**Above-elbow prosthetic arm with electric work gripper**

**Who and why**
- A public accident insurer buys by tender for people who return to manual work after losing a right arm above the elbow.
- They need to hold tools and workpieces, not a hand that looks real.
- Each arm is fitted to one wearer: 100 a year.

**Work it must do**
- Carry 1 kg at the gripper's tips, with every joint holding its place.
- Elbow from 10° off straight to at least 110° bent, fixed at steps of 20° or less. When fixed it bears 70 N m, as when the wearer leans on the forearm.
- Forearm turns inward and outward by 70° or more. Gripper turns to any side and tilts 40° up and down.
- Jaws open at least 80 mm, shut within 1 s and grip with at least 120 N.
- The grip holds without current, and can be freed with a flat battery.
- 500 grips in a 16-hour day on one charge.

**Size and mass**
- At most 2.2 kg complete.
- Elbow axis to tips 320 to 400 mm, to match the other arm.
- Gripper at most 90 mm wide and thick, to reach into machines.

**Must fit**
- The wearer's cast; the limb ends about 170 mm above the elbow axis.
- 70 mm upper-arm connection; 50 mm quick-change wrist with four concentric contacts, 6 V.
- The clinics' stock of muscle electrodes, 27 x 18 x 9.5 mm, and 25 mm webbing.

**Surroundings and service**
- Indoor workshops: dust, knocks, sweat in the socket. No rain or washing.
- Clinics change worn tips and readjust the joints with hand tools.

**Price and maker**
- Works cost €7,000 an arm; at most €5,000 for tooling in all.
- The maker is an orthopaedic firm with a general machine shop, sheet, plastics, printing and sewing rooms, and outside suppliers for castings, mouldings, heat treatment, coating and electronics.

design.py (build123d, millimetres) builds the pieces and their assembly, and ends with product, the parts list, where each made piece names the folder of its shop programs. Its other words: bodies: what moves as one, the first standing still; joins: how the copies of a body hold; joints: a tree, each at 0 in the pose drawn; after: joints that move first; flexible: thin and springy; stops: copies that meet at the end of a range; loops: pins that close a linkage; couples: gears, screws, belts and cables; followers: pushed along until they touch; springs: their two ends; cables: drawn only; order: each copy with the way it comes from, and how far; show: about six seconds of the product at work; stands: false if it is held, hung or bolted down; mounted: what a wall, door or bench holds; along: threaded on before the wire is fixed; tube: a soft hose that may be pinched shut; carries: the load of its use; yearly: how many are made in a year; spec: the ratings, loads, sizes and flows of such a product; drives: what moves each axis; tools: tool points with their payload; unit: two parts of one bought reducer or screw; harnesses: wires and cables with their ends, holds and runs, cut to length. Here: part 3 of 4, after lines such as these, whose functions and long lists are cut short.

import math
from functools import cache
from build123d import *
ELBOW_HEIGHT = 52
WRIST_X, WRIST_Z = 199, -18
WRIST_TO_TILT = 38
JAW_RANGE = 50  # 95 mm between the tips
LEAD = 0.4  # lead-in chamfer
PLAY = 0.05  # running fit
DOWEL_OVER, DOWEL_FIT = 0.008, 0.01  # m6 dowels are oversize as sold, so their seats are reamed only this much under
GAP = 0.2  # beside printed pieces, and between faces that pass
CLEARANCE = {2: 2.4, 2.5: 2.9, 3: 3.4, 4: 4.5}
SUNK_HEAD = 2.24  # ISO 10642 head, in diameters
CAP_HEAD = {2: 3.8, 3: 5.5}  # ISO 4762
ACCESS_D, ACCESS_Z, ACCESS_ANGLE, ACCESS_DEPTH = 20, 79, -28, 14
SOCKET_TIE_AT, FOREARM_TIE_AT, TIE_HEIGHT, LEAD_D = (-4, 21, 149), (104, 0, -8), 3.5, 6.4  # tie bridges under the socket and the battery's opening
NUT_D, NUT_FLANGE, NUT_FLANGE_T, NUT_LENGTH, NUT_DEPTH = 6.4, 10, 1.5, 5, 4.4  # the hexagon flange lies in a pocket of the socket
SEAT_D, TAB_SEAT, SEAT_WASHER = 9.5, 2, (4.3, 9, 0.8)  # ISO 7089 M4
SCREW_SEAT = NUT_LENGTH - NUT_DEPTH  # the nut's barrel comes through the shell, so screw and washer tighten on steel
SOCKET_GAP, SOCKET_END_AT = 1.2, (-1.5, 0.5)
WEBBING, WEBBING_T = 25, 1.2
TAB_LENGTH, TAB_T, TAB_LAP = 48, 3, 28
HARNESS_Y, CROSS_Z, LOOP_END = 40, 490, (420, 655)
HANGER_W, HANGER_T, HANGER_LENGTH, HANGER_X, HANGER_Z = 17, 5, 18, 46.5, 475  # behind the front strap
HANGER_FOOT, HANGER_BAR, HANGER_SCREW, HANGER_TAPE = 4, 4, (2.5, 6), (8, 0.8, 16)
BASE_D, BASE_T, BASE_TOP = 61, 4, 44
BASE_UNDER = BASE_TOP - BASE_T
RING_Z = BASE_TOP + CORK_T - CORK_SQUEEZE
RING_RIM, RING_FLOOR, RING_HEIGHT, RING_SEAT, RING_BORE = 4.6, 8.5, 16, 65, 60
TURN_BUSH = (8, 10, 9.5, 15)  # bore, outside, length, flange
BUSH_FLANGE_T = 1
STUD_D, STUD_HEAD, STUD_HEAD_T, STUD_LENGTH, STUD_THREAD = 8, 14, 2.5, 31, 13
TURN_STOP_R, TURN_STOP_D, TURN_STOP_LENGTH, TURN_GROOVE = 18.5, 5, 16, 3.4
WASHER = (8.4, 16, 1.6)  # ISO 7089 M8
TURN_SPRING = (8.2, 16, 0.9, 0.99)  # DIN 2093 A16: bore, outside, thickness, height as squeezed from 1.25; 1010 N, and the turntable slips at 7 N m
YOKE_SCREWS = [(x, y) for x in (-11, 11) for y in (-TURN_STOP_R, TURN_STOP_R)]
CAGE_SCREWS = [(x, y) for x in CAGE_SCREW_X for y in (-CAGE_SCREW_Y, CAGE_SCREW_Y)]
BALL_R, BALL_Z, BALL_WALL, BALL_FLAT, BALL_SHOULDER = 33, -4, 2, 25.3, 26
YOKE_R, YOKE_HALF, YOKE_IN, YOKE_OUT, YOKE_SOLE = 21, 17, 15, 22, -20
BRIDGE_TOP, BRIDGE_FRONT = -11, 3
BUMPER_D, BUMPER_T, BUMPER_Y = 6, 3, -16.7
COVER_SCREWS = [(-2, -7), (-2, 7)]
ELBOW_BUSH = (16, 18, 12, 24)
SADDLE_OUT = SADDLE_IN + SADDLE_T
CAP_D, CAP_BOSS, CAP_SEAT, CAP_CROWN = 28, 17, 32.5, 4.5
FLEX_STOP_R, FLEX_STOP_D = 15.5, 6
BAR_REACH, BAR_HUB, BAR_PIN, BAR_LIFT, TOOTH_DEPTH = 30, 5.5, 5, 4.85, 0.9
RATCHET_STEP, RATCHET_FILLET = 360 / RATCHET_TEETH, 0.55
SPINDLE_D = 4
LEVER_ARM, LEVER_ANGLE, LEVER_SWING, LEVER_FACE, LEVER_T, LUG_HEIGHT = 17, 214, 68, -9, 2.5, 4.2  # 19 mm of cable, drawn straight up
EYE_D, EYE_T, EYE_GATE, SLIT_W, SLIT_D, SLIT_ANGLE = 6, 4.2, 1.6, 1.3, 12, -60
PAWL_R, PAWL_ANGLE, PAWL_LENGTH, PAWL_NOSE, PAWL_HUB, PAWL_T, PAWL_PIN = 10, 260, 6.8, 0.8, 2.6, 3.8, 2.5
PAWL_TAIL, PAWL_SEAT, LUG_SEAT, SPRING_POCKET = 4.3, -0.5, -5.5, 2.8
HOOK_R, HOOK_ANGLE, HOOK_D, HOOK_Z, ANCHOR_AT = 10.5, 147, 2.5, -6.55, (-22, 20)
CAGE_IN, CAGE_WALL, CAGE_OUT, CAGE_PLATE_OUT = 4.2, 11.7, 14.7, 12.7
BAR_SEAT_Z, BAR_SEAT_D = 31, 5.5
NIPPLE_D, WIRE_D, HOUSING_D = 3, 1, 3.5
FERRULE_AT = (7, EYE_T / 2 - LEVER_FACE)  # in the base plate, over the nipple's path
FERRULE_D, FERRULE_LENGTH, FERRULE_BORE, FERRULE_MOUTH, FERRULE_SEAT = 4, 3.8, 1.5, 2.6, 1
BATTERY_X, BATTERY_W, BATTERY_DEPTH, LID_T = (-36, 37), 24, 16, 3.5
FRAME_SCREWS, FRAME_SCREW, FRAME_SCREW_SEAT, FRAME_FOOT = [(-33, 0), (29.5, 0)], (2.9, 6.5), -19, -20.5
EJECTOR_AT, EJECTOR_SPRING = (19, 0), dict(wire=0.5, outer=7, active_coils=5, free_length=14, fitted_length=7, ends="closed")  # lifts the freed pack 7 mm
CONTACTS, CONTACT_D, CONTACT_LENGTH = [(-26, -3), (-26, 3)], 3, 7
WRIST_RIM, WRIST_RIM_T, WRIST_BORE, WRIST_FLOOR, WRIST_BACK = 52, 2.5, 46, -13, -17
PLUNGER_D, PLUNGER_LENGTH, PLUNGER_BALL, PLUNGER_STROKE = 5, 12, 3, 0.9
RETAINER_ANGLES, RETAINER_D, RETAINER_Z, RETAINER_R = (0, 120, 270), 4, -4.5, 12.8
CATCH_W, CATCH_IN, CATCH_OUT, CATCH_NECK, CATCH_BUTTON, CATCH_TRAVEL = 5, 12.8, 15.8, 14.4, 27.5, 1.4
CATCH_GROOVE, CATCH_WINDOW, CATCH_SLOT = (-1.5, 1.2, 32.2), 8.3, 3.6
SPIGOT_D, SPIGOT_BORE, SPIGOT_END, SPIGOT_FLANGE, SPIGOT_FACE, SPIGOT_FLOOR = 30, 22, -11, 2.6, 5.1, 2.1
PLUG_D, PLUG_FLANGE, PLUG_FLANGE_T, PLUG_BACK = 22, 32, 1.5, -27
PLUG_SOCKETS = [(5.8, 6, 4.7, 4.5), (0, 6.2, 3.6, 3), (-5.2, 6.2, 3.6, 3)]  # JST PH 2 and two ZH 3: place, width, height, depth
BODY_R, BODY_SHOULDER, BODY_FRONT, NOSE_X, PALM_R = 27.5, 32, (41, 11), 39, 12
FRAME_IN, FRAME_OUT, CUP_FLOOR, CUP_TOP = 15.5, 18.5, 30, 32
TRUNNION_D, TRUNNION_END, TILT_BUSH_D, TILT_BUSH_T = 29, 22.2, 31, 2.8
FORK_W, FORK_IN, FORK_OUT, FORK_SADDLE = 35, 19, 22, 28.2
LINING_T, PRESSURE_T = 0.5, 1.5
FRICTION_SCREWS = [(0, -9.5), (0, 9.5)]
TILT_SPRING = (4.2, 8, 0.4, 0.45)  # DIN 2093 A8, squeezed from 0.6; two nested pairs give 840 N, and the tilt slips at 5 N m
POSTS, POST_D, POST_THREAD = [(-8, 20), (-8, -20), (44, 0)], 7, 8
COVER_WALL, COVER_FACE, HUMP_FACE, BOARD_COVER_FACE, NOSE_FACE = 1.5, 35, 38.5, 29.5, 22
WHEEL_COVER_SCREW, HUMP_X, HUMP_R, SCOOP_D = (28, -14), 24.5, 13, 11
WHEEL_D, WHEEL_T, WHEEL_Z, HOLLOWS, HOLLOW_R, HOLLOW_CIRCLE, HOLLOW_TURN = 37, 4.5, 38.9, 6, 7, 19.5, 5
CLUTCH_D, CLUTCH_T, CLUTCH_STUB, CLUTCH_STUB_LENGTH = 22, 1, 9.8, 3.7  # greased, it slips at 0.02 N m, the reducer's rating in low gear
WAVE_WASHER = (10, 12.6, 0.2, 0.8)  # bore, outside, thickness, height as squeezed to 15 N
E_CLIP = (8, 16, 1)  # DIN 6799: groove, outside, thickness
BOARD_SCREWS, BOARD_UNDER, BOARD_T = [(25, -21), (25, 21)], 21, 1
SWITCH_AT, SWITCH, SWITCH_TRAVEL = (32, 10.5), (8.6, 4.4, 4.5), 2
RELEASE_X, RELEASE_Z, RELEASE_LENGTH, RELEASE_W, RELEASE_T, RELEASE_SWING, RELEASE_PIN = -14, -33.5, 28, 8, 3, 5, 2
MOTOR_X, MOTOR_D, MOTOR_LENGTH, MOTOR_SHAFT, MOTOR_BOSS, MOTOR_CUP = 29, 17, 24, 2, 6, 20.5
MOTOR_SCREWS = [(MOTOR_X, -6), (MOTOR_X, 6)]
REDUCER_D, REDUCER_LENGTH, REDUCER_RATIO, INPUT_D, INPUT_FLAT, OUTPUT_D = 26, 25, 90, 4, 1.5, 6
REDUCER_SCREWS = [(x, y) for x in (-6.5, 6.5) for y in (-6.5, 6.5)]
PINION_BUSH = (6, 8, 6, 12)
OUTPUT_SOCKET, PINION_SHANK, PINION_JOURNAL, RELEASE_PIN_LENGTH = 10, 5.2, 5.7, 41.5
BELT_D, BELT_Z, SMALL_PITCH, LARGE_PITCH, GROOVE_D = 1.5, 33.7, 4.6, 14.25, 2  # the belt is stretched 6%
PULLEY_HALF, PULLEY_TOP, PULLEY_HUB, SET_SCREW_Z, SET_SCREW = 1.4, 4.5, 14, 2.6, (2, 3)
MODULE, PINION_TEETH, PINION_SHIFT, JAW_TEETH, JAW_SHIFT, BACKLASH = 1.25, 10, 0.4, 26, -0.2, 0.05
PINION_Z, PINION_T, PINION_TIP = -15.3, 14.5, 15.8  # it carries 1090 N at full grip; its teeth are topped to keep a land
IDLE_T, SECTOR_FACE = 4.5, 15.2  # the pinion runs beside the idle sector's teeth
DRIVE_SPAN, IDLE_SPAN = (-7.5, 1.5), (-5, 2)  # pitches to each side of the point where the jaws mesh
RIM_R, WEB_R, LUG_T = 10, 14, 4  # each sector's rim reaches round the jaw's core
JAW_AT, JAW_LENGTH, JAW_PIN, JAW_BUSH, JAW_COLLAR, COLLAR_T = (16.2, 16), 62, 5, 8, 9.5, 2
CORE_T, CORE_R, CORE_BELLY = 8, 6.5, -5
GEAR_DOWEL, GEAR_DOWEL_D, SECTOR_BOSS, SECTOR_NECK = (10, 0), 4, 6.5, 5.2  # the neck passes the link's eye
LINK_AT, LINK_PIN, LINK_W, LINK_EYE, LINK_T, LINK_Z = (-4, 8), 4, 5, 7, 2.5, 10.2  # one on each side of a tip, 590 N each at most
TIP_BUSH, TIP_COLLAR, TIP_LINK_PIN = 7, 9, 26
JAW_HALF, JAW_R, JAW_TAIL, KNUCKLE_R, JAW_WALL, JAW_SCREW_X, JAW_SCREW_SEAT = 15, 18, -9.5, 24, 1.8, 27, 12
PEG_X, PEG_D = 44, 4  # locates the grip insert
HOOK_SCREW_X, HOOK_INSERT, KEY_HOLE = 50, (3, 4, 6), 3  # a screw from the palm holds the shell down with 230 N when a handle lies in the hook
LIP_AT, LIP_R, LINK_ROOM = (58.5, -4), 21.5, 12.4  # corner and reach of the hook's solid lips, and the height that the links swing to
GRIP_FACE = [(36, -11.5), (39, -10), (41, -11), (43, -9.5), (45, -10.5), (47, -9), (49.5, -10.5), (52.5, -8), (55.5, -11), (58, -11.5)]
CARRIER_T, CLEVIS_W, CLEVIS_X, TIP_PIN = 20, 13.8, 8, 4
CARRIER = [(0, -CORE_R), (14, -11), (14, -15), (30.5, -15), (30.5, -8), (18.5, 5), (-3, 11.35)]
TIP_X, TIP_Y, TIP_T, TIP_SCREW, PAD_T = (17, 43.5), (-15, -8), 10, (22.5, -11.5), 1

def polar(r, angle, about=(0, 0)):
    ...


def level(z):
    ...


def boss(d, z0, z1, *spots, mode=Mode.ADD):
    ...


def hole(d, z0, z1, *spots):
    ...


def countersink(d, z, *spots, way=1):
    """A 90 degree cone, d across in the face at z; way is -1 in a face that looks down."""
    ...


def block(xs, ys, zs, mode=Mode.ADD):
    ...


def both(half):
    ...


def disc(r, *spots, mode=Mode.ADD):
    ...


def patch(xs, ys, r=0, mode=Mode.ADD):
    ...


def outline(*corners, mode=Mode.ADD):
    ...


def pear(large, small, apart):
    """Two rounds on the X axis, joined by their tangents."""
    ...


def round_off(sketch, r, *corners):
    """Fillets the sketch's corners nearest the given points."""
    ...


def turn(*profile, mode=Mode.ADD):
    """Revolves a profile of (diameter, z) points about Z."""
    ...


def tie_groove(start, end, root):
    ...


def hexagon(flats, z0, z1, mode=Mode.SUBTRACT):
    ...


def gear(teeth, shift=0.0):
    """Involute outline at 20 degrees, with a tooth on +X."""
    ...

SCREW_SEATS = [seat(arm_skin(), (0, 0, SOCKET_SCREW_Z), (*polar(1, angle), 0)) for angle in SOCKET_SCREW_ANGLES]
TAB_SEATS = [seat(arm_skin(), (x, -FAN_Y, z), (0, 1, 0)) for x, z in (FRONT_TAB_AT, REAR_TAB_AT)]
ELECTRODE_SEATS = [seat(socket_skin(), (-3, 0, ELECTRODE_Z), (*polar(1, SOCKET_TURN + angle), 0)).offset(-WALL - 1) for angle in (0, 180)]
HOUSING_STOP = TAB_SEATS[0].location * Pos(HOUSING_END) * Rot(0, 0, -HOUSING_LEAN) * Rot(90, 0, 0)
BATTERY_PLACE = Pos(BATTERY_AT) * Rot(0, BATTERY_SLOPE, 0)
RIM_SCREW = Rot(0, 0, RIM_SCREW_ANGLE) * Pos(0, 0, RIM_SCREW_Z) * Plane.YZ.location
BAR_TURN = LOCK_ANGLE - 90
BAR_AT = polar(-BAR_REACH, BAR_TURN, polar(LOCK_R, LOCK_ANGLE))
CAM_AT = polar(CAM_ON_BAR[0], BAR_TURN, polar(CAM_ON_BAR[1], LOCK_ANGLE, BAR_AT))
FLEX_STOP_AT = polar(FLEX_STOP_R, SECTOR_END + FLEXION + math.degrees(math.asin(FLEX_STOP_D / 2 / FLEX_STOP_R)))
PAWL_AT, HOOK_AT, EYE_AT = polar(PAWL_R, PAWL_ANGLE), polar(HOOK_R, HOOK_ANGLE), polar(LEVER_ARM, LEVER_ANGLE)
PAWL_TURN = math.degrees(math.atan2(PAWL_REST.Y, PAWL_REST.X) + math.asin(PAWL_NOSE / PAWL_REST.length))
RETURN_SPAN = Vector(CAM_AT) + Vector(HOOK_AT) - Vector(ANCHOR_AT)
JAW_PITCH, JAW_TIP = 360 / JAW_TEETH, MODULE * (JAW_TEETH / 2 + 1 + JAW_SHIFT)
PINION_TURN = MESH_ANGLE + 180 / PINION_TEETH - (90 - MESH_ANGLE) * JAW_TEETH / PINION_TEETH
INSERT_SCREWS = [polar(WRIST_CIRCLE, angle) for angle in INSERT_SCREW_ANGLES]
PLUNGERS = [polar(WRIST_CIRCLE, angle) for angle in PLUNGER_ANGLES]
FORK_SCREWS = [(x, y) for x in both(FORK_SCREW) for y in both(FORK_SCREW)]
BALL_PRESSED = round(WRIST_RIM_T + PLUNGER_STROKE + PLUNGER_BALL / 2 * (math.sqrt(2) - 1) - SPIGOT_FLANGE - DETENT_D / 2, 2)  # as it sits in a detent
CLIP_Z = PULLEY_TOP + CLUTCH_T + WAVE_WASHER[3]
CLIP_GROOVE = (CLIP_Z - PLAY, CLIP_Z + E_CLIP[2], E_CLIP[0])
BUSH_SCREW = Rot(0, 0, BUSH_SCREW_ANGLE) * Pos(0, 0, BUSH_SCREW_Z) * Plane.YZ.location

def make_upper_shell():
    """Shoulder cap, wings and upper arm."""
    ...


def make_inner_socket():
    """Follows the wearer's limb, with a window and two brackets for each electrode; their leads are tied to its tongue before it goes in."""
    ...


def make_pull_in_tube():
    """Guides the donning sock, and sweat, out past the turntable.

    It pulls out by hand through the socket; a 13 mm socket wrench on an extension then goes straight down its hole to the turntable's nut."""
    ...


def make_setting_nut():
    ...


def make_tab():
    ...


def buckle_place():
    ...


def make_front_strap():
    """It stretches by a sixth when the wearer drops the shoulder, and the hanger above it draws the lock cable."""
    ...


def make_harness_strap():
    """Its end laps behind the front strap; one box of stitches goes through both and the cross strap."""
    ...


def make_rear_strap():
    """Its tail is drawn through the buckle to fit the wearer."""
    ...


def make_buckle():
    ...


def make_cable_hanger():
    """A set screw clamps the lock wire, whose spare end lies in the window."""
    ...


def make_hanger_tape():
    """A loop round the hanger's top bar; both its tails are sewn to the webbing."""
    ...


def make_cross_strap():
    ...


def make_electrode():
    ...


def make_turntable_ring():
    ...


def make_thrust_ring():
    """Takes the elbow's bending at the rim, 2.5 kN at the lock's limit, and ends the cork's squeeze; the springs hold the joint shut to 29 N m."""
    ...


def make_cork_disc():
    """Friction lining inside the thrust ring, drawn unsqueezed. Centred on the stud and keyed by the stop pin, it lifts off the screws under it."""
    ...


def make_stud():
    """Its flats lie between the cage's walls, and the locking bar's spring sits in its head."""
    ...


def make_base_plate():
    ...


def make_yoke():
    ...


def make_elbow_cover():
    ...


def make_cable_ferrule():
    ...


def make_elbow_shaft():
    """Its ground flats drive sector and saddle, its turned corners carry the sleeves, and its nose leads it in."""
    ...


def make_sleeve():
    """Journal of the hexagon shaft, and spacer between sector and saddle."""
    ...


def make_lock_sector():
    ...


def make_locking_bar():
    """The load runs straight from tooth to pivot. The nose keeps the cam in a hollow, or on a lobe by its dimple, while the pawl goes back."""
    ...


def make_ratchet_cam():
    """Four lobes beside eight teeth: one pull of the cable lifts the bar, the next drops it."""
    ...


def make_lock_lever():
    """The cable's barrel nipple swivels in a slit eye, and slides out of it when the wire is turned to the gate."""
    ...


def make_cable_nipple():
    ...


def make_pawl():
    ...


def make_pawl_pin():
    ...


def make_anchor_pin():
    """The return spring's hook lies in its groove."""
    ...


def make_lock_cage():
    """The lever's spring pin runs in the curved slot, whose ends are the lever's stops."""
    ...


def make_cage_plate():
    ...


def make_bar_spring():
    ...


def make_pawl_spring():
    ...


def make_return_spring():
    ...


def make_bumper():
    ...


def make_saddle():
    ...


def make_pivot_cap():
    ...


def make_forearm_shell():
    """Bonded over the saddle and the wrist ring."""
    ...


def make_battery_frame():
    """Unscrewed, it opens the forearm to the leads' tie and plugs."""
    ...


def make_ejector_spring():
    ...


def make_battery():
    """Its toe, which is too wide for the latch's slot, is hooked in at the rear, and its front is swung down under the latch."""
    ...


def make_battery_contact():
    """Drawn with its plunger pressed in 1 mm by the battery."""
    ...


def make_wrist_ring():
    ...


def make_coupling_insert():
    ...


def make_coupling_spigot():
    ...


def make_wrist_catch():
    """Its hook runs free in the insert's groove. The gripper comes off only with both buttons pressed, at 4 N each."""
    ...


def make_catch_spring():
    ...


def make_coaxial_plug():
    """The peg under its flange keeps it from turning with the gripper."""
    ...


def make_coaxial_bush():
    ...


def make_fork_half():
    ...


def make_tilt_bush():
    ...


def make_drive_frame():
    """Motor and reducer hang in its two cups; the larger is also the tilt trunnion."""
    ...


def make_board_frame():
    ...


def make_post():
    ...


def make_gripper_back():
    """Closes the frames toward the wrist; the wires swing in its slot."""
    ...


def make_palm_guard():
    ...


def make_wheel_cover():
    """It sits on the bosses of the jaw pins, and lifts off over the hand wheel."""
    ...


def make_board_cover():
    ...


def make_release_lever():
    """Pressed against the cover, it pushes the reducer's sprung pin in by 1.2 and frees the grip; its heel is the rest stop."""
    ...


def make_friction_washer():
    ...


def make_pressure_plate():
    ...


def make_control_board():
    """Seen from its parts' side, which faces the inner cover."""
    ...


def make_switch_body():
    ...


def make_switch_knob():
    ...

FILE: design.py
# ---- Grip drive

def make_motor():
    with BuildPart() as motor:
        boss(MOTOR_D, -MOTOR_LENGTH, 0)
        chamfer(motor.edges().filter_by(GeomType.CIRCLE), LEAD)
        boss(MOTOR_BOSS - PLAY, 0, 1.5)
        hole(MOTOR_SHAFT + 0.08, -20, 1.5)
        hole(2, -4, 0, *[(0, y) for _, y in MOTOR_SCREWS])
    return motor.part


def make_motor_shaft():
    with BuildPart() as shaft:
        boss(MOTOR_SHAFT - 0.01, -19.9, BELT_Z + PULLEY_TOP - CUP_FLOOR)
    return shaft.part


def make_reducer():
    with BuildPart() as case:
        boss(REDUCER_D, -REDUCER_LENGTH, 0)
        chamfer(case.edges().filter_by(GeomType.CIRCLE), LEAD)
        boss(2 * INPUT_D - PLAY, 0, 1.5)
        hole(INPUT_D + PLAY, -10, 1.5)
        hole(OUTPUT_D + PLAY, -REDUCER_LENGTH, -10)
        hole(OUTPUT_SOCKET + PLAY, -REDUCER_LENGTH, 3.1 - REDUCER_LENGTH)
        hole(2.5, -5, 0, *REDUCER_SCREWS)
    return case.part


def make_reducer_input():
    end = HUMP_FACE + 3 - CUP_FLOOR
    with BuildPart() as shaft:
        boss(INPUT_D - 0.02, -9.9, end)
        block((INPUT_FLAT, INPUT_D), both(INPUT_D), (2.5, end), mode=Mode.SUBTRACT)
    return shaft.part


def make_reducer_output():
    """It ends in a hexagon socket for the pinion's shank."""
    end = PINION_Z + PINION_T + GAP - CUP_FLOOR
    with BuildPart() as shaft:
        boss(OUTPUT_D - PLAY, end, -10.1)
        boss(OUTPUT_SOCKET, end, 3 - REDUCER_LENGTH)
        hexagon(OUTPUT_D + PLAY, end, end + PINION_SHANK)
        hole(RELEASE_PIN + PLAY, end, end + 12)
    return shaft.part


def make_reducer_pin():
    with BuildPart() as pin:
        boss(RELEASE_PIN, 0, RELEASE_PIN_LENGTH)
        fillet(pin.edges().group_by(Axis.Z)[0], 0.8)
    return pin.part


def pulley_rim(pitch):
    return pitch + (GROOVE_D - BELT_D) / 2


def pulley(pitch, bore):
    rim = pulley_rim(pitch)
    with BuildPart() as wheel:
        with BuildSketch(Plane.XZ):
            patch((bore / 2, rim), both(PULLEY_HALF))
            patch((bore / 2, min(rim, PULLEY_HUB / 2)), (0, PULLEY_TOP))
            disc(GROOVE_D / 2, (rim, 0), mode=Mode.SUBTRACT)
        revolve(axis=Axis.Z)
        with Locations(Plane.YZ):
            hole(SET_SCREW[0], 0, rim, (0, SET_SCREW_Z))
    return wheel.part


def make_motor_pulley():
    return pulley(SMALL_PITCH, MOTOR_SHAFT)


def make_reducer_pulley():
    """Its stub carries the hand wheel's slip clutch."""
    end = PULLEY_TOP + CLUTCH_STUB_LENGTH
    with BuildPart() as wheel:
        add(pulley(LARGE_PITCH, INPUT_D))
        turn((INPUT_D, PULLEY_TOP), (CLUTCH_STUB, PULLEY_TOP), (CLUTCH_STUB, end - 0.3), (CLUTCH_STUB - 0.6, end), (INPUT_D, end))
        tie_groove(*CLIP_GROOVE)
    return wheel.part


def make_clutch_disc():
    return washer(CLUTCH_STUB + GAP, CLUTCH_D, CLUTCH_T)


def make_belt():
    angle = math.degrees(math.acos((LARGE_PITCH - SMALL_PITCH) / MOTOR_X))
    with BuildPart() as belt:
        with BuildLine() as path:
            rear = CenterArc((0, 0), LARGE_PITCH, angle, 360 - 2 * angle)
            front = CenterArc((MOTOR_X, 0), SMALL_PITCH, -angle, 2 * angle)
            Line(rear @ 1, front @ 0)
            Line(front @ 1, rear @ 0)
        with BuildSketch(Plane(rear @ 0, z_dir=rear % 0)):
            Circle(BELT_D / 2)
        sweep(path=path.wire())
    return belt.part


def make_hand_wheel():
    """Bonded on the clutch disc; it comes off with the pulley."""
    disc_top = BELT_Z + PULLEY_TOP + CLUTCH_T - WHEEL_Z
    with BuildPart() as wheel:
        boss(WHEEL_D, 0, WHEEL_T)
        fillet(wheel.edges().group_by(Axis.Z)[-1], 1.5)
        hole(2 * HOLLOW_R, 1.5, WHEEL_T, *[polar(HOLLOW_CIRCLE, HOLLOW_TURN + 360 * k / HOLLOWS) for k in range(HOLLOWS)])
        boss(CLUTCH_D + 3, disc_top - CLUTCH_T, 0)
        hole(CLUTCH_D + GAP, -CLUTCH_T, disc_top)
        hole(E_CLIP[1] + 1, 0, WHEEL_T - 1.2)
    return wheel.part


def pinion_shaft(journal, toothed=True):
    """Cut on its own shaft: a journal for the frame's bush, and a hexagon shank for the reducer."""
    with BuildPart() as pinion:
        boss(PINION_TIP, 0, PINION_T)
        if toothed:
            extrude(gear(PINION_TEETH, PINION_SHIFT), PINION_T, dir=(0, 0, 1), mode=Mode.INTERSECT)
        turn((0, 0), (journal, 0), (journal, LEAD - PINION_JOURNAL), (journal - 2 * LEAD, -PINION_JOURNAL), (0, -PINION_JOURNAL))
        hexagon(OUTPUT_D, PINION_T, PINION_T + PINION_SHANK, mode=Mode.ADD)
        hole(RELEASE_PIN + GAP, -PINION_JOURNAL, PINION_T + PINION_SHANK)
    return pinion.part


def make_pinion():
    return pinion_shaft(OUTPUT_D - PLAY)


def sector_outline(span, r, boss_r=0, toothed=False):
    """A sector that starts and ends in a tooth gap: with a boss, or as a bare rim."""
    first, last = (270 + k * JAW_PITCH for k in span)
    with BuildSketch(mode=Mode.PRIVATE) as side_view:
        if toothed:
            add(gear(JAW_TEETH, JAW_SHIFT), rotation=first + JAW_PITCH / 2)
        else:
            Circle(r)
        outline((0, 0), *[polar(2 * r, angle) for angle in (first, (first + last) / 2, last)], mode=Mode.INTERSECT)
        if boss_r:
            Circle(boss_r)
            round_off(side_view, 2.1, *[polar(boss_r, angle) for angle in (first, last)])
        else:
            Circle(RIM_R, mode=Mode.SUBTRACT)
    return side_view.sketch


def sector_hub(span, way):
    """Web, boss and dowelled lug, beside the jaw's core on the side that way names."""
    face = way * CORE_T / 2
    with BuildPart(mode=Mode.PRIVATE) as hub:
        with BuildSketch(level(face)):
            add(sector_outline(span, WEB_R, SECTOR_BOSS))
            add(pear(SECTOR_BOSS - 1, 4.3, GEAR_DOWEL[0]))
        extrude(amount=way * LUG_T)
        boss(2 * SECTOR_NECK, face, way * SECTOR_FACE)
        hole(GEAR_DOWEL_D - DOWEL_FIT, *both(SECTOR_FACE), GEAR_DOWEL)
    return hub.part


def make_drive_sector(toothed=True):
    """Its teeth are wide enough for the pinion and, beside it, the idle sector."""
    with BuildPart() as sector:
        add(sector_hub(DRIVE_SPAN, -1))
        with BuildSketch(level(-SECTOR_FACE)):
            add(sector_outline(DRIVE_SPAN, JAW_TIP, SECTOR_NECK, toothed))
        extrude(amount=SECTOR_FACE - CORE_T / 2)
        extrude(sector_outline(DRIVE_SPAN, JAW_TIP, toothed=toothed), CORE_T / 2, both=True)
        hole(JAW_BUSH, *both(SECTOR_FACE))
    return sector.part


def make_idle_sector(toothed=True):
    """Its rim is plain where the pinion passes."""
    with BuildPart() as sector:
        add(sector_hub(IDLE_SPAN, 1))
        extrude(sector_outline(IDLE_SPAN, WEB_R), CORE_T / 2, both=True)
        with BuildSketch(level(-CORE_T / 2)):
            add(sector_outline(IDLE_SPAN, JAW_TIP, toothed=toothed))
        extrude(amount=IDLE_T)
        hole(JAW_BUSH, *both(SECTOR_FACE))
    return sector.part


# ---- Jaws

def make_jaw_core():
    with BuildPart() as core:
        with BuildSketch() as side_view:
            disc(CORE_R, (0, 0), (JAW_LENGTH, 0))
            patch((0, JAW_LENGTH), (CORE_BELLY, CORE_R - 1))
            round_off(side_view, 3.5, *[(x, y) for x in (4, JAW_LENGTH - 4) for y in (CORE_BELLY, CORE_R - 1)])
            disc(PALM_R + 0.5, (NOSE_X - JAW_AT[0], -JAW_AT[1]), mode=Mode.SUBTRACT)
            with Locations(Pos(JAW_LENGTH, 0) * Rot(0, 0, -JAW_RANGE)):  # wide open, this spur meets the floor of the tip's clevis
                patch((0, CLEVIS_X - PLAY), (-7, -2), 1)
        extrude(amount=CORE_T / 2, both=True)
        hole(JAW_BUSH, *both(CORE_T))
        hole(TIP_BUSH, *both(CORE_T), (JAW_LENGTH, 0))
        hole(GEAR_DOWEL_D - DOWEL_FIT, *both(CORE_T), GEAR_DOWEL)
        hole(5.5, *both(CORE_T), (PEG_X - 8, (CORE_BELLY + CORE_R - 1) / 2))  # lightening
        with Locations(Rot(-90, 0, 0)):
            hole(3, CORE_BELLY, CORE_R, (JAW_SCREW_X, 0))
            hole(PEG_D, CORE_BELLY, CORE_R, (PEG_X, 0))
            hole(CLEARANCE[3], CORE_BELLY, CORE_R, (HOOK_SCREW_X, 0))
            countersink(SUNK_HEAD * 3, CORE_BELLY, (HOOK_SCREW_X, 0), way=-1)
    return core.part


def make_jaw_bush():
    d, end, collar = JAW_BUSH + 0.03, FRAME_IN - 0.1, CORE_T / 2 + COLLAR_T
    with BuildPart() as bush:
        turn((JAW_PIN + PLAY, -end), (d - 2 * LEAD, -end), (d, LEAD - end), (d, CORE_T / 2), (JAW_COLLAR, CORE_T / 2), (JAW_COLLAR, collar),
             (JAW_BUSH, collar), (JAW_BUSH, end), (JAW_PIN + PLAY, end))
    return bush.part


def make_tip_bush():
    """Pressed into the core up to its collar, it fills the width of the tip's clevis."""
    d, end = TIP_BUSH + 0.03, CLEVIS_W / 2 - 0.1
    with BuildPart() as bush:
        turn((TIP_PIN + PLAY, -end), (d - 2 * LEAD, -end), (d, LEAD - end), (d, CORE_T / 2), (TIP_COLLAR, CORE_T / 2), (TIP_COLLAR, end), (TIP_PIN + PLAY, end))
    return bush.part


def jaw_outline(inset):
    r = JAW_R - inset
    with BuildSketch(mode=Mode.PRIVATE) as jaw:
        with BuildLine():
            heel = TangentArc((24, r), (JAW_TAIL, 11.9 - inset), tangent=(-1, 0))
            knuckle = CenterArc((JAW_LENGTH + JAW_R - KNUCKLE_R, JAW_R - KNUCKLE_R), KNUCKLE_R - inset, 0, 90)
            Line(heel @ 0, knuckle @ 1)
            lip = TangentArc(knuckle @ 0, (JAW_LENGTH + r - 2, 0.4 - JAW_AT[1]), tangent=(0, -1))
            Polyline(lip @ 1, (JAW_LENGTH + 7, 0.4 - JAW_AT[1]), *GRIP_FACE[::-1], (JAW_TAIL, GRIP_FACE[0][1]), heel @ 1)
        make_face()
    return jaw.sketch


def make_jaw_shell():
    """Pushed over the core from the jaw's back, and screwed to it at both saddles. Its walls keep the links on their pins."""
    inner, palm = JAW_HALF - JAW_WALL, (NOSE_X - JAW_AT[0], -JAW_AT[1])
    with BuildPart() as shell:
        extrude(jaw_outline(0), JAW_HALF, both=True)
        fillet([edge for edge in shell.edges() if abs(edge.center().Z) > inner and (edge.center().Y > 1 or edge.center().X > JAW_LENGTH + 15)], 2.5)
        with BuildSketch():
            add(jaw_outline(JAW_WALL))
            patch((-JAW_R, 2 * JAW_LENGTH), (-JAW_R, -JAW_AT[1] + 4))
            with BuildSketch(mode=Mode.SUBTRACT):  # the hook's lips stay solid
                disc(LIP_R, (JAW_LENGTH, 0))
                patch((LIP_AT[0], 2 * JAW_LENGTH), (-2 * JAW_R, LIP_AT[1]), mode=Mode.INTERSECT)
        extrude(amount=inner, both=True, mode=Mode.SUBTRACT)
        block((LIP_AT[0], 2 * JAW_LENGTH), (-JAW_R, 8), both(CARRIER_T / 2 + 0.5), mode=Mode.SUBTRACT)
        with BuildSketch():  # clear of pins, motor and palm guard
            Circle(11.4)
            patch((-JAW_R, 0), (-JAW_R, 7))
            patch((0, palm[0]), (-JAW_R, palm[1] + PALM_R + 0.5))
            disc(PALM_R + 0.5, palm)
        extrude(amount=JAW_HALF, both=True, mode=Mode.SUBTRACT)
        for x, wall in ((JAW_SCREW_X, 2), (HOOK_SCREW_X, 5)):  # saddles on the core's back, each in a cross wall that the links pass
            block((x - 4.5, x + 4.5), (CORE_R - 1, JAW_R - 1), both(CORE_T / 2 + 0.5))
            block((x - wall / 2, x + wall / 2), (CORE_R - 1, JAW_R - 1), both(LINK_Z - 0.4))
            block((x - wall / 2, x + wall / 2), (LINK_ROOM, JAW_R - 1), both(inner))
        with Locations(Rot(-90, 0, 0)):
            hole(HOOK_INSERT[1], 0, CORE_R + HOOK_INSERT[2], (HOOK_SCREW_X, 0))
            hole(CLEARANCE[3], 0, JAW_R, (JAW_SCREW_X, 0))
            hole(5.8, JAW_SCREW_SEAT, JAW_R, (JAW_SCREW_X, 0))
    return shell.part


def make_grip_insert():
    (start, _), (end, _) = GRIP_FACE[0], GRIP_FACE[-1]
    with BuildPart() as insert:
        with BuildSketch():
            outline(*GRIP_FACE, (end - 4.5, CORE_BELLY + 2), (start, CORE_BELLY + 2))
        extrude(amount=JAW_HALF - JAW_WALL - GAP, both=True)
        block((start, end), (CORE_BELLY, 0), both(CORE_T / 2 + 0.1), mode=Mode.SUBTRACT)
        with Locations(Rot(-90, 0, 0)):
            boss(PEG_D - 0.3, CORE_BELLY, 0, (PEG_X, 0))
            hole(KEY_HOLE, -JAW_R, 0, (HOOK_SCREW_X, 0))  # the key reaches the hook screw through it
    return insert.part


def make_link():
    with BuildPart() as link:
        with BuildSketch():
            SlotCenterPoint((JAW_LENGTH / 2, 0), (JAW_LENGTH, 0), LINK_W)
            disc(LINK_EYE / 2, (0, 0), (JAW_LENGTH, 0))
        extrude(amount=LINK_T)
        hole(LINK_PIN + PLAY, 0, LINK_T, (0, 0), (JAW_LENGTH, 0))
    return link.part


def make_tip_carrier():
    with BuildPart() as carrier:
        with BuildSketch() as side_view:
            outline(*CARRIER, polar(3.5, 180, LINK_AT), (-CORE_R, 0))
            round_off(side_view, 2.7, CARRIER[1])
            Circle(CORE_R)
            disc(3.5, LINK_AT)
        extrude(amount=CARRIER_T / 2, both=True)
        with BuildSketch(Plane.XZ):
            patch((-JAW_R, CLEVIS_X), both(CLEVIS_W / 2), 3.1)
        extrude(amount=JAW_R, both=True, mode=Mode.SUBTRACT)
        with BuildSketch(Plane.XZ.offset(-TIP_Y[1])):
            patch((0, TIP_X[1]), both(TIP_T / 2 + PLAY))
        extrude(amount=JAW_R, mode=Mode.SUBTRACT)
        hole(TIP_PIN - DOWEL_FIT, *both(CARRIER_T), (0, 0), LINK_AT)
        hole(CLEARANCE[3], *both(CARRIER_T), TIP_SCREW)
    return carrier.part


def make_tip():
    """Changed by its two screws"""
    with BuildPart() as tip:
        with BuildSketch() as side_view:
            patch(TIP_X, TIP_Y)
            patch((CARRIER[3][0] + 1.2, TIP_X[1]), (TIP_Y[0], TIP_Y[1] + 0.8))
            round_off(side_view, 6, (TIP_X[1], TIP_Y[1] + 0.8))
        extrude(amount=TIP_T / 2, both=True)
        hole(3, *both(TIP_T), TIP_SCREW)
    return tip.part

def make_tip_pad():
    with BuildPart() as pad:
        with BuildSketch():
            patch(TIP_X, both(TIP_T / 2), 1)
        extrude(amount=PAD_T)
    return pad.part


# ---- Standard parts

def washer(bore, outside, thickness):
    with BuildPart() as ring:
        turn((bore, 0), (outside, 0), (outside, thickness), (bore, thickness))
    return ring.part


def heat_set_insert(d, outside, length):
    with BuildPart() as insert:
        turn((d, -length), (outside, -length), (outside, 0), (d, 0))
    return insert.part


def flanged_bush(bore, outside, length, flange):
    end = BUSH_FLANGE_T - length
    with BuildPart() as bush:
        turn((bore + PLAY, end), (outside - 2 * LEAD, end), (outside, end + 2 * LEAD), (outside, 0), (flange, 0), (flange, BUSH_FLANGE_T), (bore + PLAY, BUSH_FLANGE_T))
    return bush.part


def disc_spring(bore, outside, thickness, height):
    with BuildPart() as spring:
        turn((outside, 0), (outside, thickness), (bore, height), (bore, height - thickness))
    return spring.part


def dowel(d, length):
    with BuildPart() as pin:
        boss(d + DOWEL_OVER, 0, length)
        chamfer(pin.edges().filter_by(GeomType.CIRCLE), d / 10)
    return pin.part


def sunk_screw(d, length):
    with BuildPart() as screw:
        turn((0, -length), (0.8 * d, -length), (d, d / 10 - length), (d, (1 - SUNK_HEAD) * d / 2), (SUNK_HEAD * d, 0), (0, 0))
        hexagon(0.63 * d, -0.44 * d, 0)
    return screw.part


def cap_screw(d, length):
    with BuildPart() as screw:
        turn((0, -length), (0.8 * d, -length), (d, d / 10 - length), (d, 0), (CAP_HEAD[d], 0), (CAP_HEAD[d], d), (0, d))
        hexagon(0.8 * d, 0.45 * d, d)
    return screw.part


def button_screw(d, length):
    with BuildPart() as screw:
        with BuildSketch(Plane.XZ):
            with BuildLine():
                Polyline((0.4 * d, 0.55 * d), (0, 0.55 * d), (0, -length), (0.4 * d, -length), (d / 2, d / 10 - length), (d / 2, 0), (0.95 * d, 0), (0.95 * d, 0.08 * d))
                RadiusArc((0.4 * d, 0.55 * d), (0.95 * d, 0.08 * d), d)
            make_face()
        revolve(axis=Axis.Z)
        hexagon(0.63 * d, 0.22 * d, d)
    return screw.part


def set_screw(d, length):
    with BuildPart() as screw:
        turn((0, -length), (0.75 * d, -length), (d, d / 8 - length), (d, 0), (0, 0))
        hexagon(0.45 * d, -d / 2, 0)
    return screw.part


def tapping_screw(d, length):
    with BuildPart() as screw:
        turn((0, -length), (0.2 * d, -length), (d, 0.8 * d - length), (d, 0), (1.9 * d, 0), (1.9 * d, 0.83 * d), (0, 0.83 * d))
        fillet(screw.edges().group_by(Axis.Z)[-1], 0.35 * d)
        with PolarLocations(0, 2, 0, 180):
            block(both(d / 2), both(d / 8), (0.35 * d, d), mode=Mode.SUBTRACT)
    return screw.part


def wave_washer(bore, outside, thickness, height):
    rims = [Edge.make_spline([(*polar(d / 2, angle), (height - thickness) * (1 + polar(1, 3 * angle)[0]) / 2) for angle in range(0, 360, 10)], periodic=True)
            for d in (bore, outside)]
    with BuildPart() as spring:
        extrude(Face.make_surface_from_curves(*rims), thickness, dir=(0, 0, 1))
    return spring.part


def e_clip(groove, outside, thickness):
    with BuildPart() as clip:
        with BuildSketch():
            Circle(outside / 2)
            Circle(groove / 2, mode=Mode.SUBTRACT)
            patch((0, outside), both(0.41 * groove), mode=Mode.SUBTRACT)
        extrude(amount=thickness)
    return clip.part


def make_lock_nut():
    with BuildPart() as nut:
        hexagon(13, 0, 6.8, mode=Mode.ADD)
        turn((0, 6.8), (12.2, 6.8), (10.4, 9.2), (0, 9.2))
        hole(STUD_D, 0, 9.2)
    return nut.part


def make_plunger_body():
    with BuildPart() as body:
        boss(PLUNGER_D, -PLUNGER_LENGTH, 0)
        chamfer(body.edges().filter_by(GeomType.CIRCLE), LEAD)
        hole(PLUNGER_BALL - 0.08, -1, 0)
        hole(PLUNGER_BALL + 0.1, -7.4, -0.18)
        block(both(PLUNGER_D), both(0.4), (-PLUNGER_LENGTH, 0.9 - PLUNGER_LENGTH), mode=Mode.SUBTRACT)
    return body.part


def make_plunger_ball():
    with BuildPart() as ball:
        with Locations((0, 0, PLUNGER_STROKE - PLUNGER_BALL / 2)):
            Sphere(PLUNGER_BALL / 2)
    return ball.part


# ---- Where the groups stand

ELBOW = Pos(0, 0, ELBOW_HEIGHT)
SIDE = ELBOW * Rot(90, 0, 0)
FLIP = Rot(180, 0, 0)
FORWARD = Plane.YZ.location
LEVER = SIDE * Pos(*CAM_AT, LEVER_FACE)
PAWL = LEVER * Pos(*PAWL_AT, 0.1 + PAWL_T) * Rot(0, 0, PAWL_TURN) * FLIP
RETURN = SIDE * Plane(Vector(*ANCHOR_AT, HOOK_Z) + RETURN_SPAN.normalized() * HOOK_D / 2, z_dir=RETURN_SPAN).location
BATTERY = ELBOW * BATTERY_PLACE
WRIST = ELBOW * Pos(WRIST_X, 0, WRIST_Z) * FORWARD
GRIP = SIDE * Pos(WRIST_X + WRIST_TO_TILT, WRIST_Z)
CATCHES = [place * Pos(-WRIST_TO_TILT, 0) for place in (GRIP, GRIP * FLIP)]
CATCH_SEATS = [place * Pos(SPIGOT_FACE + CATCH_SLOT / 2, CATCH_IN) * Rot(90, 0, 0) for place in CATCHES]
JAWS = [GRIP * Pos(JAW_AT), GRIP * FLIP * Pos(JAW_AT)]
TIPS = [jaw * Pos(JAW_LENGTH, 0) for jaw in JAWS]
BOARD = GRIP * FLIP * Pos(0, 0, BOARD_UNDER)
SWITCH_PLACE = BOARD * Pos(SWITCH_AT[0], -SWITCH_AT[1], BOARD_T) * Rot(0, 0, 90)
ELECTRODES = [ELBOW * place.location for place in ELECTRODE_SEATS]
FERRULES = [ELBOW * Pos(*FERRULE_AT, BASE_TOP), ELBOW * HOUSING_STOP]
NIPPLE = LEVER * Pos(*EYE_AT, -EYE_T / 2) * Rot(0, 0, 90)
SPRING_STACK = RING_Z + RING_FLOOR + BUSH_FLANGE_T + WASHER[2]
STACK_TOP = SPRING_STACK + 2 * TURN_SPRING[3]
HANGER = SIDE * Pos(HANGER_X, HANGER_Z, -HARNESS_Y - 1.5 * WEBBING_T - HANGER_TAPE[1] - HANGER_T)
PRESSURE_FACE = FORK_OUT + LINING_T + PRESSURE_T


def on_jaws(spot, z):
    """The same spot on the upper and the lower jaw, both facing the same way."""
    return [GRIP * Pos(JAW_AT[0] + spot[0], way * (JAW_AT[1] + spot[1]), z) for way in (1, -1)]


if __name__ == "__main__":
    jaw_shell = make_jaw_shell()
    assembly = Compound(children=[
        ELBOW * make_upper_shell(),  # Upper shell-1
        ELBOW * make_inner_socket(),  # Inner socket-1
        ELBOW * Pos(SOCKET_END_AT) * Rot(0, 0, ACCESS_ANGLE) * make_pull_in_tube(),  # Pull-in tube-1
        *[place * make_electrode() for place in ELECTRODES],  # Electrode
        *[ELBOW * place.offset(-NUT_DEPTH).location * make_setting_nut() for place in SCREW_SEATS + TAB_SEATS],  # Setting nut
        *[ELBOW * place.offset(SCREW_SEAT).location * washer(*SEAT_WASHER) for place in SCREW_SEATS],  # Socket washer
        *[ELBOW * place.offset(SCREW_SEAT + SEAT_WASHER[2]).location * button_screw(4, 6) for place in SCREW_SEATS],  # Socket screw
        *[ELBOW * place.offset(TAB_SEAT).location * make_tab() for place in TAB_SEATS],  # Tab
        *[ELBOW * place.offset(TAB_SEAT + TAB_T).location * button_screw(4, 10) for place in TAB_SEATS],  # Tab screw
        ELBOW * make_front_strap(),  # Front strap-1
        ELBOW * make_harness_strap(),  # Harness strap-1
        ELBOW * make_rear_strap(),  # Rear strap-1
        ELBOW * buckle_place() * make_buckle(),  # Buckle-1
        HANGER * make_cable_hanger(),  # Cable hanger-1
        HANGER * make_hanger_tape(),  # Hanger tape-1
        HANGER * Pos(WIRE_D / 2 + HANGER_SCREW[1], 0, HANGER_T / 2) * FORWARD * set_screw(*HANGER_SCREW),  # Hanger set screw-1
        SIDE * Pos(0, CROSS_Z, WEBBING_T / 2 - HARNESS_Y) * make_cross_strap(),  # Cross strap-1
        ELBOW * Pos(0, 0, RING_Z) * make_turntable_ring(),  # Turntable ring-1
        ELBOW * Pos(0, 0, RING_Z + RING_FLOOR) * flanged_bush(*TURN_BUSH),  # Turntable bush-1
        ELBOW * Pos(0, 0, BASE_TOP) * make_cork_disc(),  # Cork disc-1
        ELBOW * Pos(0, 0, BASE_TOP) * make_thrust_ring(),  # Thrust ring-1
        ELBOW * Pos(0, 0, BASE_UNDER) * make_stud(),  # Stud-1
        *[ELBOW * Pos(0, 0, z) * washer(*WASHER) for z in (SPRING_STACK - WASHER[2], STACK_TOP)],  # Stud washer
        *[ELBOW * place * disc_spring(*TURN_SPRING) for place in (Pos(0, 0, SPRING_STACK), Pos(0, 0, STACK_TOP) * FLIP)],  # Turntable disc spring
        ELBOW * Pos(0, 0, STACK_TOP + WASHER[2]) * make_lock_nut(),  # Lock nut-1
        ELBOW * Pos(0, 0, BASE_UNDER) * make_base_plate(),  # Base plate-1
        ELBOW * Pos(0, TURN_STOP_R, RING_Z + TURN_GROOVE - 2 * GAP) * FLIP * dowel(TURN_STOP_D, TURN_STOP_LENGTH),  # Turntable stop pin-1
        *[ELBOW * Pos(x, y, BASE_TOP) * sunk_screw(4, 12) for x, y in YOKE_SCREWS],  # Yoke screw
        *[ELBOW * Pos(x, y, BASE_TOP) * sunk_screw(3, 10) for x, y in CAGE_SCREWS],  # Cage screw
        SIDE * make_yoke(),  # Yoke-1
        *[place * Pos(0, 0, YOKE_OUT) * flanged_bush(*ELBOW_BUSH) for place in (SIDE, SIDE * FLIP)],  # Elbow bush
        SIDE * Pos(*FLEX_STOP_AT, -20) * dowel(FLEX_STOP_D, 40),  # Flexion stop pin-1
        SIDE * Pos(BRIDGE_FRONT, BUMPER_Y) * FORWARD * make_bumper(),  # Bumper-1
        ELBOW * make_elbow_cover(),  # Elbow cover-1
        *[ELBOW * Pos(x, y, YOKE_SOLE - BALL_WALL) * FLIP * button_screw(3, 8) for x, y in COVER_SCREWS],  # Elbow cover screw
        ELBOW * RIM_SCREW * Pos(0, 0, BALL_R) * sunk_screw(2, 6),  # Rim screw-1
        *[place * make_cable_ferrule() for place in FERRULES],  # Cable ferrule
        SIDE * make_lock_cage(),  # Lock cage-1
        SIDE * make_cage_plate(),  # Cage plate-1
        SIDE * Pos(*BAR_AT, -12) * dowel(BAR_PIN, 24),  # Bar pin-1
        SIDE * Pos(BAR_AT) * Rot(0, 0, BAR_TURN) * make_locking_bar(),  # Locking bar-1
        ELBOW * Pos(0, 0, BAR_SEAT_Z) * make_bar_spring(),  # Bar spring-1
        SIDE * Pos(*CAM_AT, -14) * dowel(SPINDLE_D, 26),  # Cam spindle-1
        SIDE * Pos(CAM_AT) * make_ratchet_cam(),  # Ratchet cam-1
        LEVER * make_lock_lever(),  # Lock lever-1
        NIPPLE * make_cable_nipple(),  # Cable nipple-1
        PAWL * make_pawl(),  # Pawl-1
        LEVER * Pos(PAWL_AT) * make_pawl_pin(),  # Pawl pin-1
        PAWL * Pos(LUG_SEAT, -PAWL_TAIL, PAWL_T / 2) * FORWARD * make_pawl_spring(),  # Pawl spring-1
        *[SIDE * place * Pos(0, 0, GAP - CAGE_OUT) * make_anchor_pin() for place in (Pos(ANCHOR_AT), Pos(CAM_AT) * Pos(HOOK_AT))],  # Anchor pin
        RETURN * make_return_spring(),  # Return spring-1
        SIDE * make_lock_sector(),  # Lock sector-1
        SIDE * make_elbow_shaft(),  # Elbow shaft-1
        *[place * make_sleeve() for place in (SIDE, SIDE * FLIP)],  # Sleeve
        SIDE * make_saddle(),  # Saddle-1
        *[place * Pos(0, 0, SADDLE_OUT) * make_pivot_cap() for place in (SIDE, SIDE * FLIP)],  # Pivot cap
        *[place * Pos(0, 0, CAP_SEAT + CAP_CROWN) * sunk_screw(4, 16) for place in (SIDE, SIDE * FLIP)],  # Pivot screw
        ELBOW * make_forearm_shell(),  # Forearm shell-1
        BATTERY * make_battery_frame(),  # Battery frame-1
        *[BATTERY * Pos(x, y, FRAME_SCREW_SEAT) * tapping_screw(*FRAME_SCREW) for x, y in FRAME_SCREWS],  # Battery frame screw
        BATTERY * Pos(*EJECTOR_AT, -BATTERY_DEPTH) * FLIP * make_ejector_spring(),  # Ejector spring-1
        BATTERY * make_battery(),  # Battery-1
        *[BATTERY * Pos(x, y, -BATTERY_DEPTH) * make_battery_contact() for x, y in CONTACTS],  # Battery contact
        WRIST * make_wrist_ring(),  # Wrist ring-1
        WRIST * make_coaxial_plug(),  # Coaxial plug-1
        WRIST * make_coupling_insert(),  # Coupling insert-1
        *[WRIST * Pos(x, y, -1) * cap_screw(3, 16) for x, y in INSERT_SCREWS],  # Insert screw
        *[WRIST * Rot(0, 0, angle) * Pos(RETAINER_R, 0, RETAINER_Z) * FORWARD * dowel(RETAINER_D, 10) for angle in RETAINER_ANGLES],  # Retainer pin
        *[WRIST * Pos(x, y, WRIST_RIM_T) * make_plunger_body() for x, y in PLUNGERS],  # Ball plunger body
        *[WRIST * Pos(x, y, WRIST_RIM_T - BALL_PRESSED) * make_plunger_ball() for x, y in PLUNGERS],  # Ball plunger ball
        WRIST * make_coupling_spigot(),  # Coupling spigot-1
        WRIST * make_coaxial_bush(),  # Coaxial bush-1
        WRIST * BUSH_SCREW * Pos(0, 0, SPIGOT_BORE / 2 - PLAY + SET_SCREW[1]) * set_screw(*SET_SCREW),  # Bush set screw-1
        *[WRIST * Pos(x, y, SPIGOT_FLOOR) * FLIP * sunk_screw(3, 8) for x, y in FORK_SCREWS],  # Fork screw
        *[place * make_wrist_catch() for place in CATCHES],  # Wrist catch
        *[place * make_catch_spring() for place in CATCH_SEATS],  # Catch spring
        *[place * make_fork_half() for place in (GRIP, GRIP * FLIP)],  # Fork half
        *[place * Pos(0, 0, (FORK_IN + FORK_OUT - TILT_BUSH_T) / 2) * make_tilt_bush() for place in (GRIP, GRIP * FLIP)],  # Tilt bush
        GRIP * make_drive_frame(),  # Drive frame-1
        GRIP * make_board_frame(),  # Board frame-1
        *[GRIP * Pos(spot) * make_post() for spot in POSTS],  # Post
        *[place * Pos(x, y, FRAME_OUT) * sunk_screw(3, 10) for place in (GRIP, GRIP * FLIP) for x, y in POSTS],  # Frame screw
        GRIP * make_gripper_back(),  # Gripper back-1
        GRIP * make_palm_guard(),  # Palm guard-1
        *[GRIP * FLIP * Pos(0, 0, z) * make_friction_washer() for z in (FRAME_OUT, FORK_OUT)],  # Friction washer
        GRIP * FLIP * Pos(0, 0, FORK_OUT + LINING_T) * make_pressure_plate(),  # Pressure plate-1
        *[GRIP * FLIP * Pos(x, y, PRESSURE_FACE + z) * disc_spring(*TILT_SPRING) for z in (0, TILT_SPRING[2]) for x, y in FRICTION_SCREWS],  # Tilt disc spring
        *[GRIP * FLIP * Pos(x, y, PRESSURE_FACE + sum(TILT_SPRING[2:])) * button_screw(4, 8) for x, y in FRICTION_SCREWS],  # Friction screw
        GRIP * Pos(MOTOR_X, 0, CUP_FLOOR) * make_motor(),  # Motor-1
        GRIP * Pos(MOTOR_X, 0, CUP_FLOOR) * make_motor_shaft(),  # Motor shaft-1
        *[GRIP * Pos(x, y, CUP_TOP) * sunk_screw(2, 5) for x, y in MOTOR_SCREWS],  # Motor screw
        GRIP * Pos(0, 0, CUP_FLOOR) * make_reducer(),  # Reducer-1
        GRIP * Pos(0, 0, CUP_FLOOR) * make_reducer_input(),  # Reducer input-1
        GRIP * Pos(0, 0, CUP_FLOOR) * Rot(0, 0, PINION_TURN) * make_reducer_output(),  # Reducer output-1
        GRIP * Pos(0, 0, RELEASE_Z + RELEASE_T / 2) * make_reducer_pin(),  # Reducer pin-1
        *[GRIP * Pos(x, y, CUP_TOP) * sunk_screw(2.5, 6) for x, y in REDUCER_SCREWS],  # Reducer screw
        GRIP * Pos(MOTOR_X, 0, BELT_Z) * make_motor_pulley(),  # Motor pulley-1
        GRIP * Pos(0, 0, BELT_Z) * make_reducer_pulley(),  # Reducer pulley-1
        *[GRIP * Pos(x + SET_SCREW[1], 0, BELT_Z + SET_SCREW_Z) * FORWARD * set_screw(*SET_SCREW) for x in (INPUT_FLAT, MOTOR_X + MOTOR_SHAFT / 2)],  # Pulley set screw
        GRIP * Pos(0, 0, BELT_Z) * make_belt(),  # Belt-1
        GRIP * Pos(0, 0, PINION_Z) * Rot(0, 0, PINION_TURN) * make_pinion(),  # Pinion-1
        GRIP * Pos(0, 0, -FRAME_IN - BUSH_FLANGE_T) * flanged_bush(*PINION_BUSH),  # Pinion bush-1
        JAWS[0] * make_drive_sector(),  # Drive sector-1
        JAWS[1] * make_idle_sector(),  # Idle sector-1
        *[jaw * make_jaw_core() for jaw in JAWS],  # Jaw core
        *[place * make_jaw_bush() for place in on_jaws((0, 0), 0)],  # Jaw bush
        *[place * dowel(JAW_PIN, 40) for place in on_jaws((0, 0), 0.1 - FRAME_OUT)],  # Jaw pin
        *[place * dowel(GEAR_DOWEL_D, CORE_T + LUG_T) for place in on_jaws(GEAR_DOWEL, -CORE_T / 2 - LUG_T)],  # Sector dowel
        *[jaw * jaw_shell for jaw in JAWS],  # Jaw shell
        *[jaw * Pos(JAW_SCREW_X, JAW_SCREW_SEAT) * Rot(-90, 0, 0) * cap_screw(3, 12) for jaw in JAWS],  # Jaw shell screw
        *[jaw * Pos(HOOK_SCREW_X, CORE_R - 1) * Rot(90, 0, 0) * heat_set_insert(*HOOK_INSERT) for jaw in JAWS],  # Jaw shell insert
        *[jaw * Pos(HOOK_SCREW_X, CORE_BELLY) * Rot(90, 0, 0) * sunk_screw(3, 16) for jaw in JAWS],  # Hook screw
        *[jaw * make_grip_insert() for jaw in JAWS],  # Grip insert
        *[place * make_link() for z in (LINK_Z, -LINK_Z - LINK_T) for place in on_jaws(LINK_AT, z)],  # Link
        *[place * dowel(LINK_PIN, 36) for place in on_jaws(LINK_AT, -18)],  # Link pin
        *[tip * make_tip_carrier() for tip in TIPS],  # Tip carrier
        *[tip * Pos(0, 0, -CARRIER_T / 2) * dowel(TIP_PIN, CARRIER_T) for tip in TIPS],  # Carrier pin
        *[tip * Pos(*LINK_AT, -TIP_LINK_PIN / 2) * dowel(LINK_PIN, TIP_LINK_PIN) for tip in TIPS],  # Tip link pin
        *[place * make_tip_bush() for place in on_jaws((JAW_LENGTH, 0), 0)],  # Tip bush
        *[tip * make_tip() for tip in TIPS],  # Tip
        *[tip * Pos(TIP_SCREW) * way * Pos(0, 0, CARRIER_T / 2) * button_screw(3, 8) for tip in TIPS for way in (Pos(), FLIP)],  # Tip screw
        *[tip * Pos(0, TIP_Y[0]) * Rot(90, 0, 0) * make_tip_pad() for tip in TIPS],  # Tip pad
        GRIP * make_wheel_cover(),  # Wheel cover-1
        GRIP * Pos(*WHEEL_COVER_SCREW, FRAME_OUT + 3) * cap_screw(2, 6),  # Wheel cover screw-1
        GRIP * Pos(0, 0, BELT_Z + PULLEY_TOP) * make_clutch_disc(),  # Clutch disc-1
        GRIP * Pos(0, 0, BELT_Z + PULLEY_TOP + CLUTCH_T) * wave_washer(*WAVE_WASHER),  # Clutch wave washer-1
        GRIP * Pos(0, 0, BELT_Z + CLIP_Z) * e_clip(*E_CLIP),  # Clutch clip-1
        GRIP * Pos(0, 0, WHEEL_Z) * make_hand_wheel(),  # Hand wheel-1
        BOARD * make_control_board(),  # Control board-1
        SWITCH_PLACE * make_switch_body(),  # Switch body-1
        SWITCH_PLACE * make_switch_knob(),  # Switch knob-1
        GRIP * make_board_cover(),  # Board cover-1
        *[BOARD * Pos(x, y, BOARD_T + 3) * cap_screw(2, 8) for x, y in BOARD_SCREWS],  # Board cover screw
        GRIP * Pos(RELEASE_X, 0, RELEASE_Z) * make_release_lever(),  # Release lever-1
        GRIP * Pos(RELEASE_X, 7, RELEASE_Z) * Rot(90, 0, 0) * dowel(RELEASE_PIN, 14),  # Release lever pin-1
    ])


# ---- The product

def at(place, x=0, y=0, z=0):
    return [round(v, 3) for v in (place * Pos(x, y, z)).position]


def toward(place, x, y, z):
    return [round(v, 5) for v in ((place * Pos(x, y, z)).position - place.position).normalized()]


def copies(count, *names):
    return [f"{name}-{k + 1}" for name in names for k in range(count)]


def nth(k, *names):
    return [f"{name}-{k}" for name in names]


def made(material, finish, *names, **more):
    return {name: {"folder": name.lower().replace(" ", "_"), "material": material, "finish": finish, **more} for name in names}


def hard_pin(d, length):
    return {"bought": f"hardened dowel pin {d} m6 x {length}, steel, ISO 8734", "material": "hardened steel, 60 HRC", "finish": "ground steel",
            "grams": round(0.00785 * math.pi / 4 * d * d * length, 2)}


def tapped(d, pitch, depth, spots):
    return [{"male": False, "d": d, "pitch": pitch, "from": [x, y, 0], "to": [x, y, -depth]} for x, y in spots]


def put(names, way=None, travel=40, **more):
    return {"put": [names] if isinstance(names, str) else names, **({"from": way, "travel": travel} if way else {}), **more}


def hinge(name, on, moves, where, axis, **more):
    return {"name": name, "type": "hinge", "on": on, "moves": moves, "at": where, "axis": axis, **more}


def slide(name, on, moves, where, axis, travel, start=0, **more):
    return {"name": name, "type": "slide", "on": on, "moves": moves, "at": where, "axis": axis, "range": [start, start + travel], **more}


def tied(shell, bridge, d=LEAD_D):
    return {"tie": shell, "at": at(ELBOW * bridge, z=-TIE_HEIGHT - d / 2), "along": toward(bridge, 1, 0, 0)}


def coaxial_socket(k, plug):
    return {"on": "Coaxial plug-1", "by": plug, "at": at(WRIST, 0, PLUG_SOCKETS[k][0], PLUG_BACK), "out": REAR, "row": IN}


def jaw_steps(k, sector, back):
    outer, inner = (f"Tip screw-{n}" for n in ((1, 2), (4, 3))[k - 1])
    palm = [-v for v in back]
    return [put(f"Jaw core-{k}"), put(nth(k, "Jaw bush", "Tip bush"), OUT), put(sector, IN), put(f"Sector dowel-{k}", OUT),
            put(f"Tip carrier-{k}", FRONT), put(nth(k, "Carrier pin", "Tip link pin"), OUT), put(f"Link-{k}", OUT), put(f"Link-{k + 2}", IN),
            put(f"@jaw shell {k}", [0.3, *back[1:]]), put(f"Jaw shell screw-{k}", back), put(f"Hook screw-{k}", palm), put(f"Grip insert-{k}", palm),
            put(f"Tip-{k}", FRONT), put(outer, OUT), put(inner, IN), put(f"Tip pad-{k}", palm)]


UP, DOWN, OUT, IN, FRONT, REAR = [0, 0, 1], [0, 0, -1], [0, -1, 0], [0, 1, 0], [1, 0, 0], [-1, 0, 0]
SKIN, PALE_SKIN, GREY = "#c8845a paint", "#c39076 paint", "#93867f paint"
ALUMINIUM, STEEL, STAINLESS = "aluminium 7075-T6", "alloy steel 42CrMo4", "stainless steel 303"
MOTOR = "coreless DC motor 17 x 24, 6 V, 8600 rpm, 3.4 ohm, 2.9 mN m at 0.45 A, stall 11.5 mN m"
MOTOR_AMPS = 0.45
# The two-speed drive unit of an electric hand, bought sealed from a maker of prosthetic components
REDUCER = "planetary gearbox 26 mm, self-shifting 90:1 and 800:1, with ball bearings, back-drive brake and sprung release pin, 7.5 N m"
PLUNGER = "ball plunger M5 x 12, slot, steel, with locking patch, heavy spring 19 to 30 N"
OFF_SWITCH = "slide switch SPDT, 8.6 x 4.4, 2 mm travel, lever 4"
BUSH = {"material": "filled pa6 with solid lubricant", "finish": "dark grey plastic"}
DISC = {"material": "spring steel 51CrV4", "finish": "phosphated, dark grey"}
UNLOCKED = {"lock lever": RATCHET_STEP}  # in use the lever springs back, and the cam alone stays turned
LINKS = [(f"{side} {name}", f"{side} tip", place) for name, way in (("link", 1), ("inner link", -1))
         for side, place in zip(("upper", "lower"), on_jaws(LINK_AT, way * (LINK_Z + LINK_T / 2)))]
BALLS = range(1, len(PLUNGERS) + 1)
WIRE_WAY = [round(b - a, 1) for a, b in zip(at(FERRULES[1], z=-FERRULE_LENGTH), at(HANGER, 0, -HANGER_FOOT, HANGER_T / 2))]

product = {
    "name": "Above-elbow prosthetic arm with electric work gripper",
    "yearly": 100,  # each is fitted to its wearer
    "stands": False,
    "mounted": ["Inner socket-1"],  # it is worn: the limb fills the socket and the harness carries the weight
    "pieces": {
        **made("PA12", SKIN, "Upper shell", "Forearm shell"),
        **made("PA12", "#cb9068 paint", "Inner socket"),
        **made("PA12", PALE_SKIN, "Elbow cover"),
        **made("PA12", "#c4a084 paint", "Battery frame"),
        **made("PA12", GREY, "Wheel cover", "Board cover", "Gripper back", "Palm guard", "Jaw shell", "Grip insert", "Hand wheel", "Release lever"),
        **made("leather", "#99493f leather", "Tab"),
        **made("cork", "#3d3833 cork", "Cork disc"),
        **made("phenolic laminate", "#3d3833 plastic", "Thrust ring"),
        **made("rubber NBR", "#85776f rubber", "Tip pad"),
        **made("aluminium 6061-T6", "#a8957c anodised aluminium", "Turntable ring"),
        **made("aluminium 6061-T6", "anodised aluminium", "Cable hanger"),
        **made("aluminium 6061-T6", "#1d1c1f paint", "Wrist ring"),
        **made(ALUMINIUM, "aluminium", "Post", "Jaw core"),
        **made(ALUMINIUM, "anodised aluminium", "Base plate", "Yoke", "Lock cage", "Cage plate", "Reducer pulley"),
        **made(ALUMINIUM, "#93867f anodised aluminium", "Coupling insert", "Fork half", "Drive frame", "Board frame", "Tip carrier"),
        **made(STEEL, "blackened steel", "Lock sector", "Locking bar", "Ratchet cam", "Lock lever", "Pawl", "Anchor pin", "Elbow shaft"),
        **made("case-hardening steel 16MnCr5", "blackened steel", "Pinion", "Drive sector", "Idle sector"),
        **made(STAINLESS, "stainless steel", "Setting nut", "Sleeve", "Pawl pin", "Wrist catch"),
        **made(STEEL, "zinc steel", "Stud"),
        **made("stainless steel 420", "stainless steel", "Coupling spigot"),
        **made(STAINLESS, "#93867f paint", "Tip"),
        **made(STAINLESS, "polished stainless steel", "Pivot cap"),
        **made("stainless spring steel 301", "stainless steel", "Saddle", "Pressure plate"),
        **made("spring steel", "spring steel", "Bar spring", "Pawl spring", "Return spring"),
        **made("stainless steel 304", "stainless steel", "Catch spring", "Ejector spring"),
        **made("phosphor bronze", "bronze", "Jaw bush", "Tip bush", "Tilt bush", "Friction washer", "Clutch disc", "Link"),
        **made("brass C360", "brass", "Motor pulley", "Cable ferrule"),
        **made("FR4", "green", "Control board"),
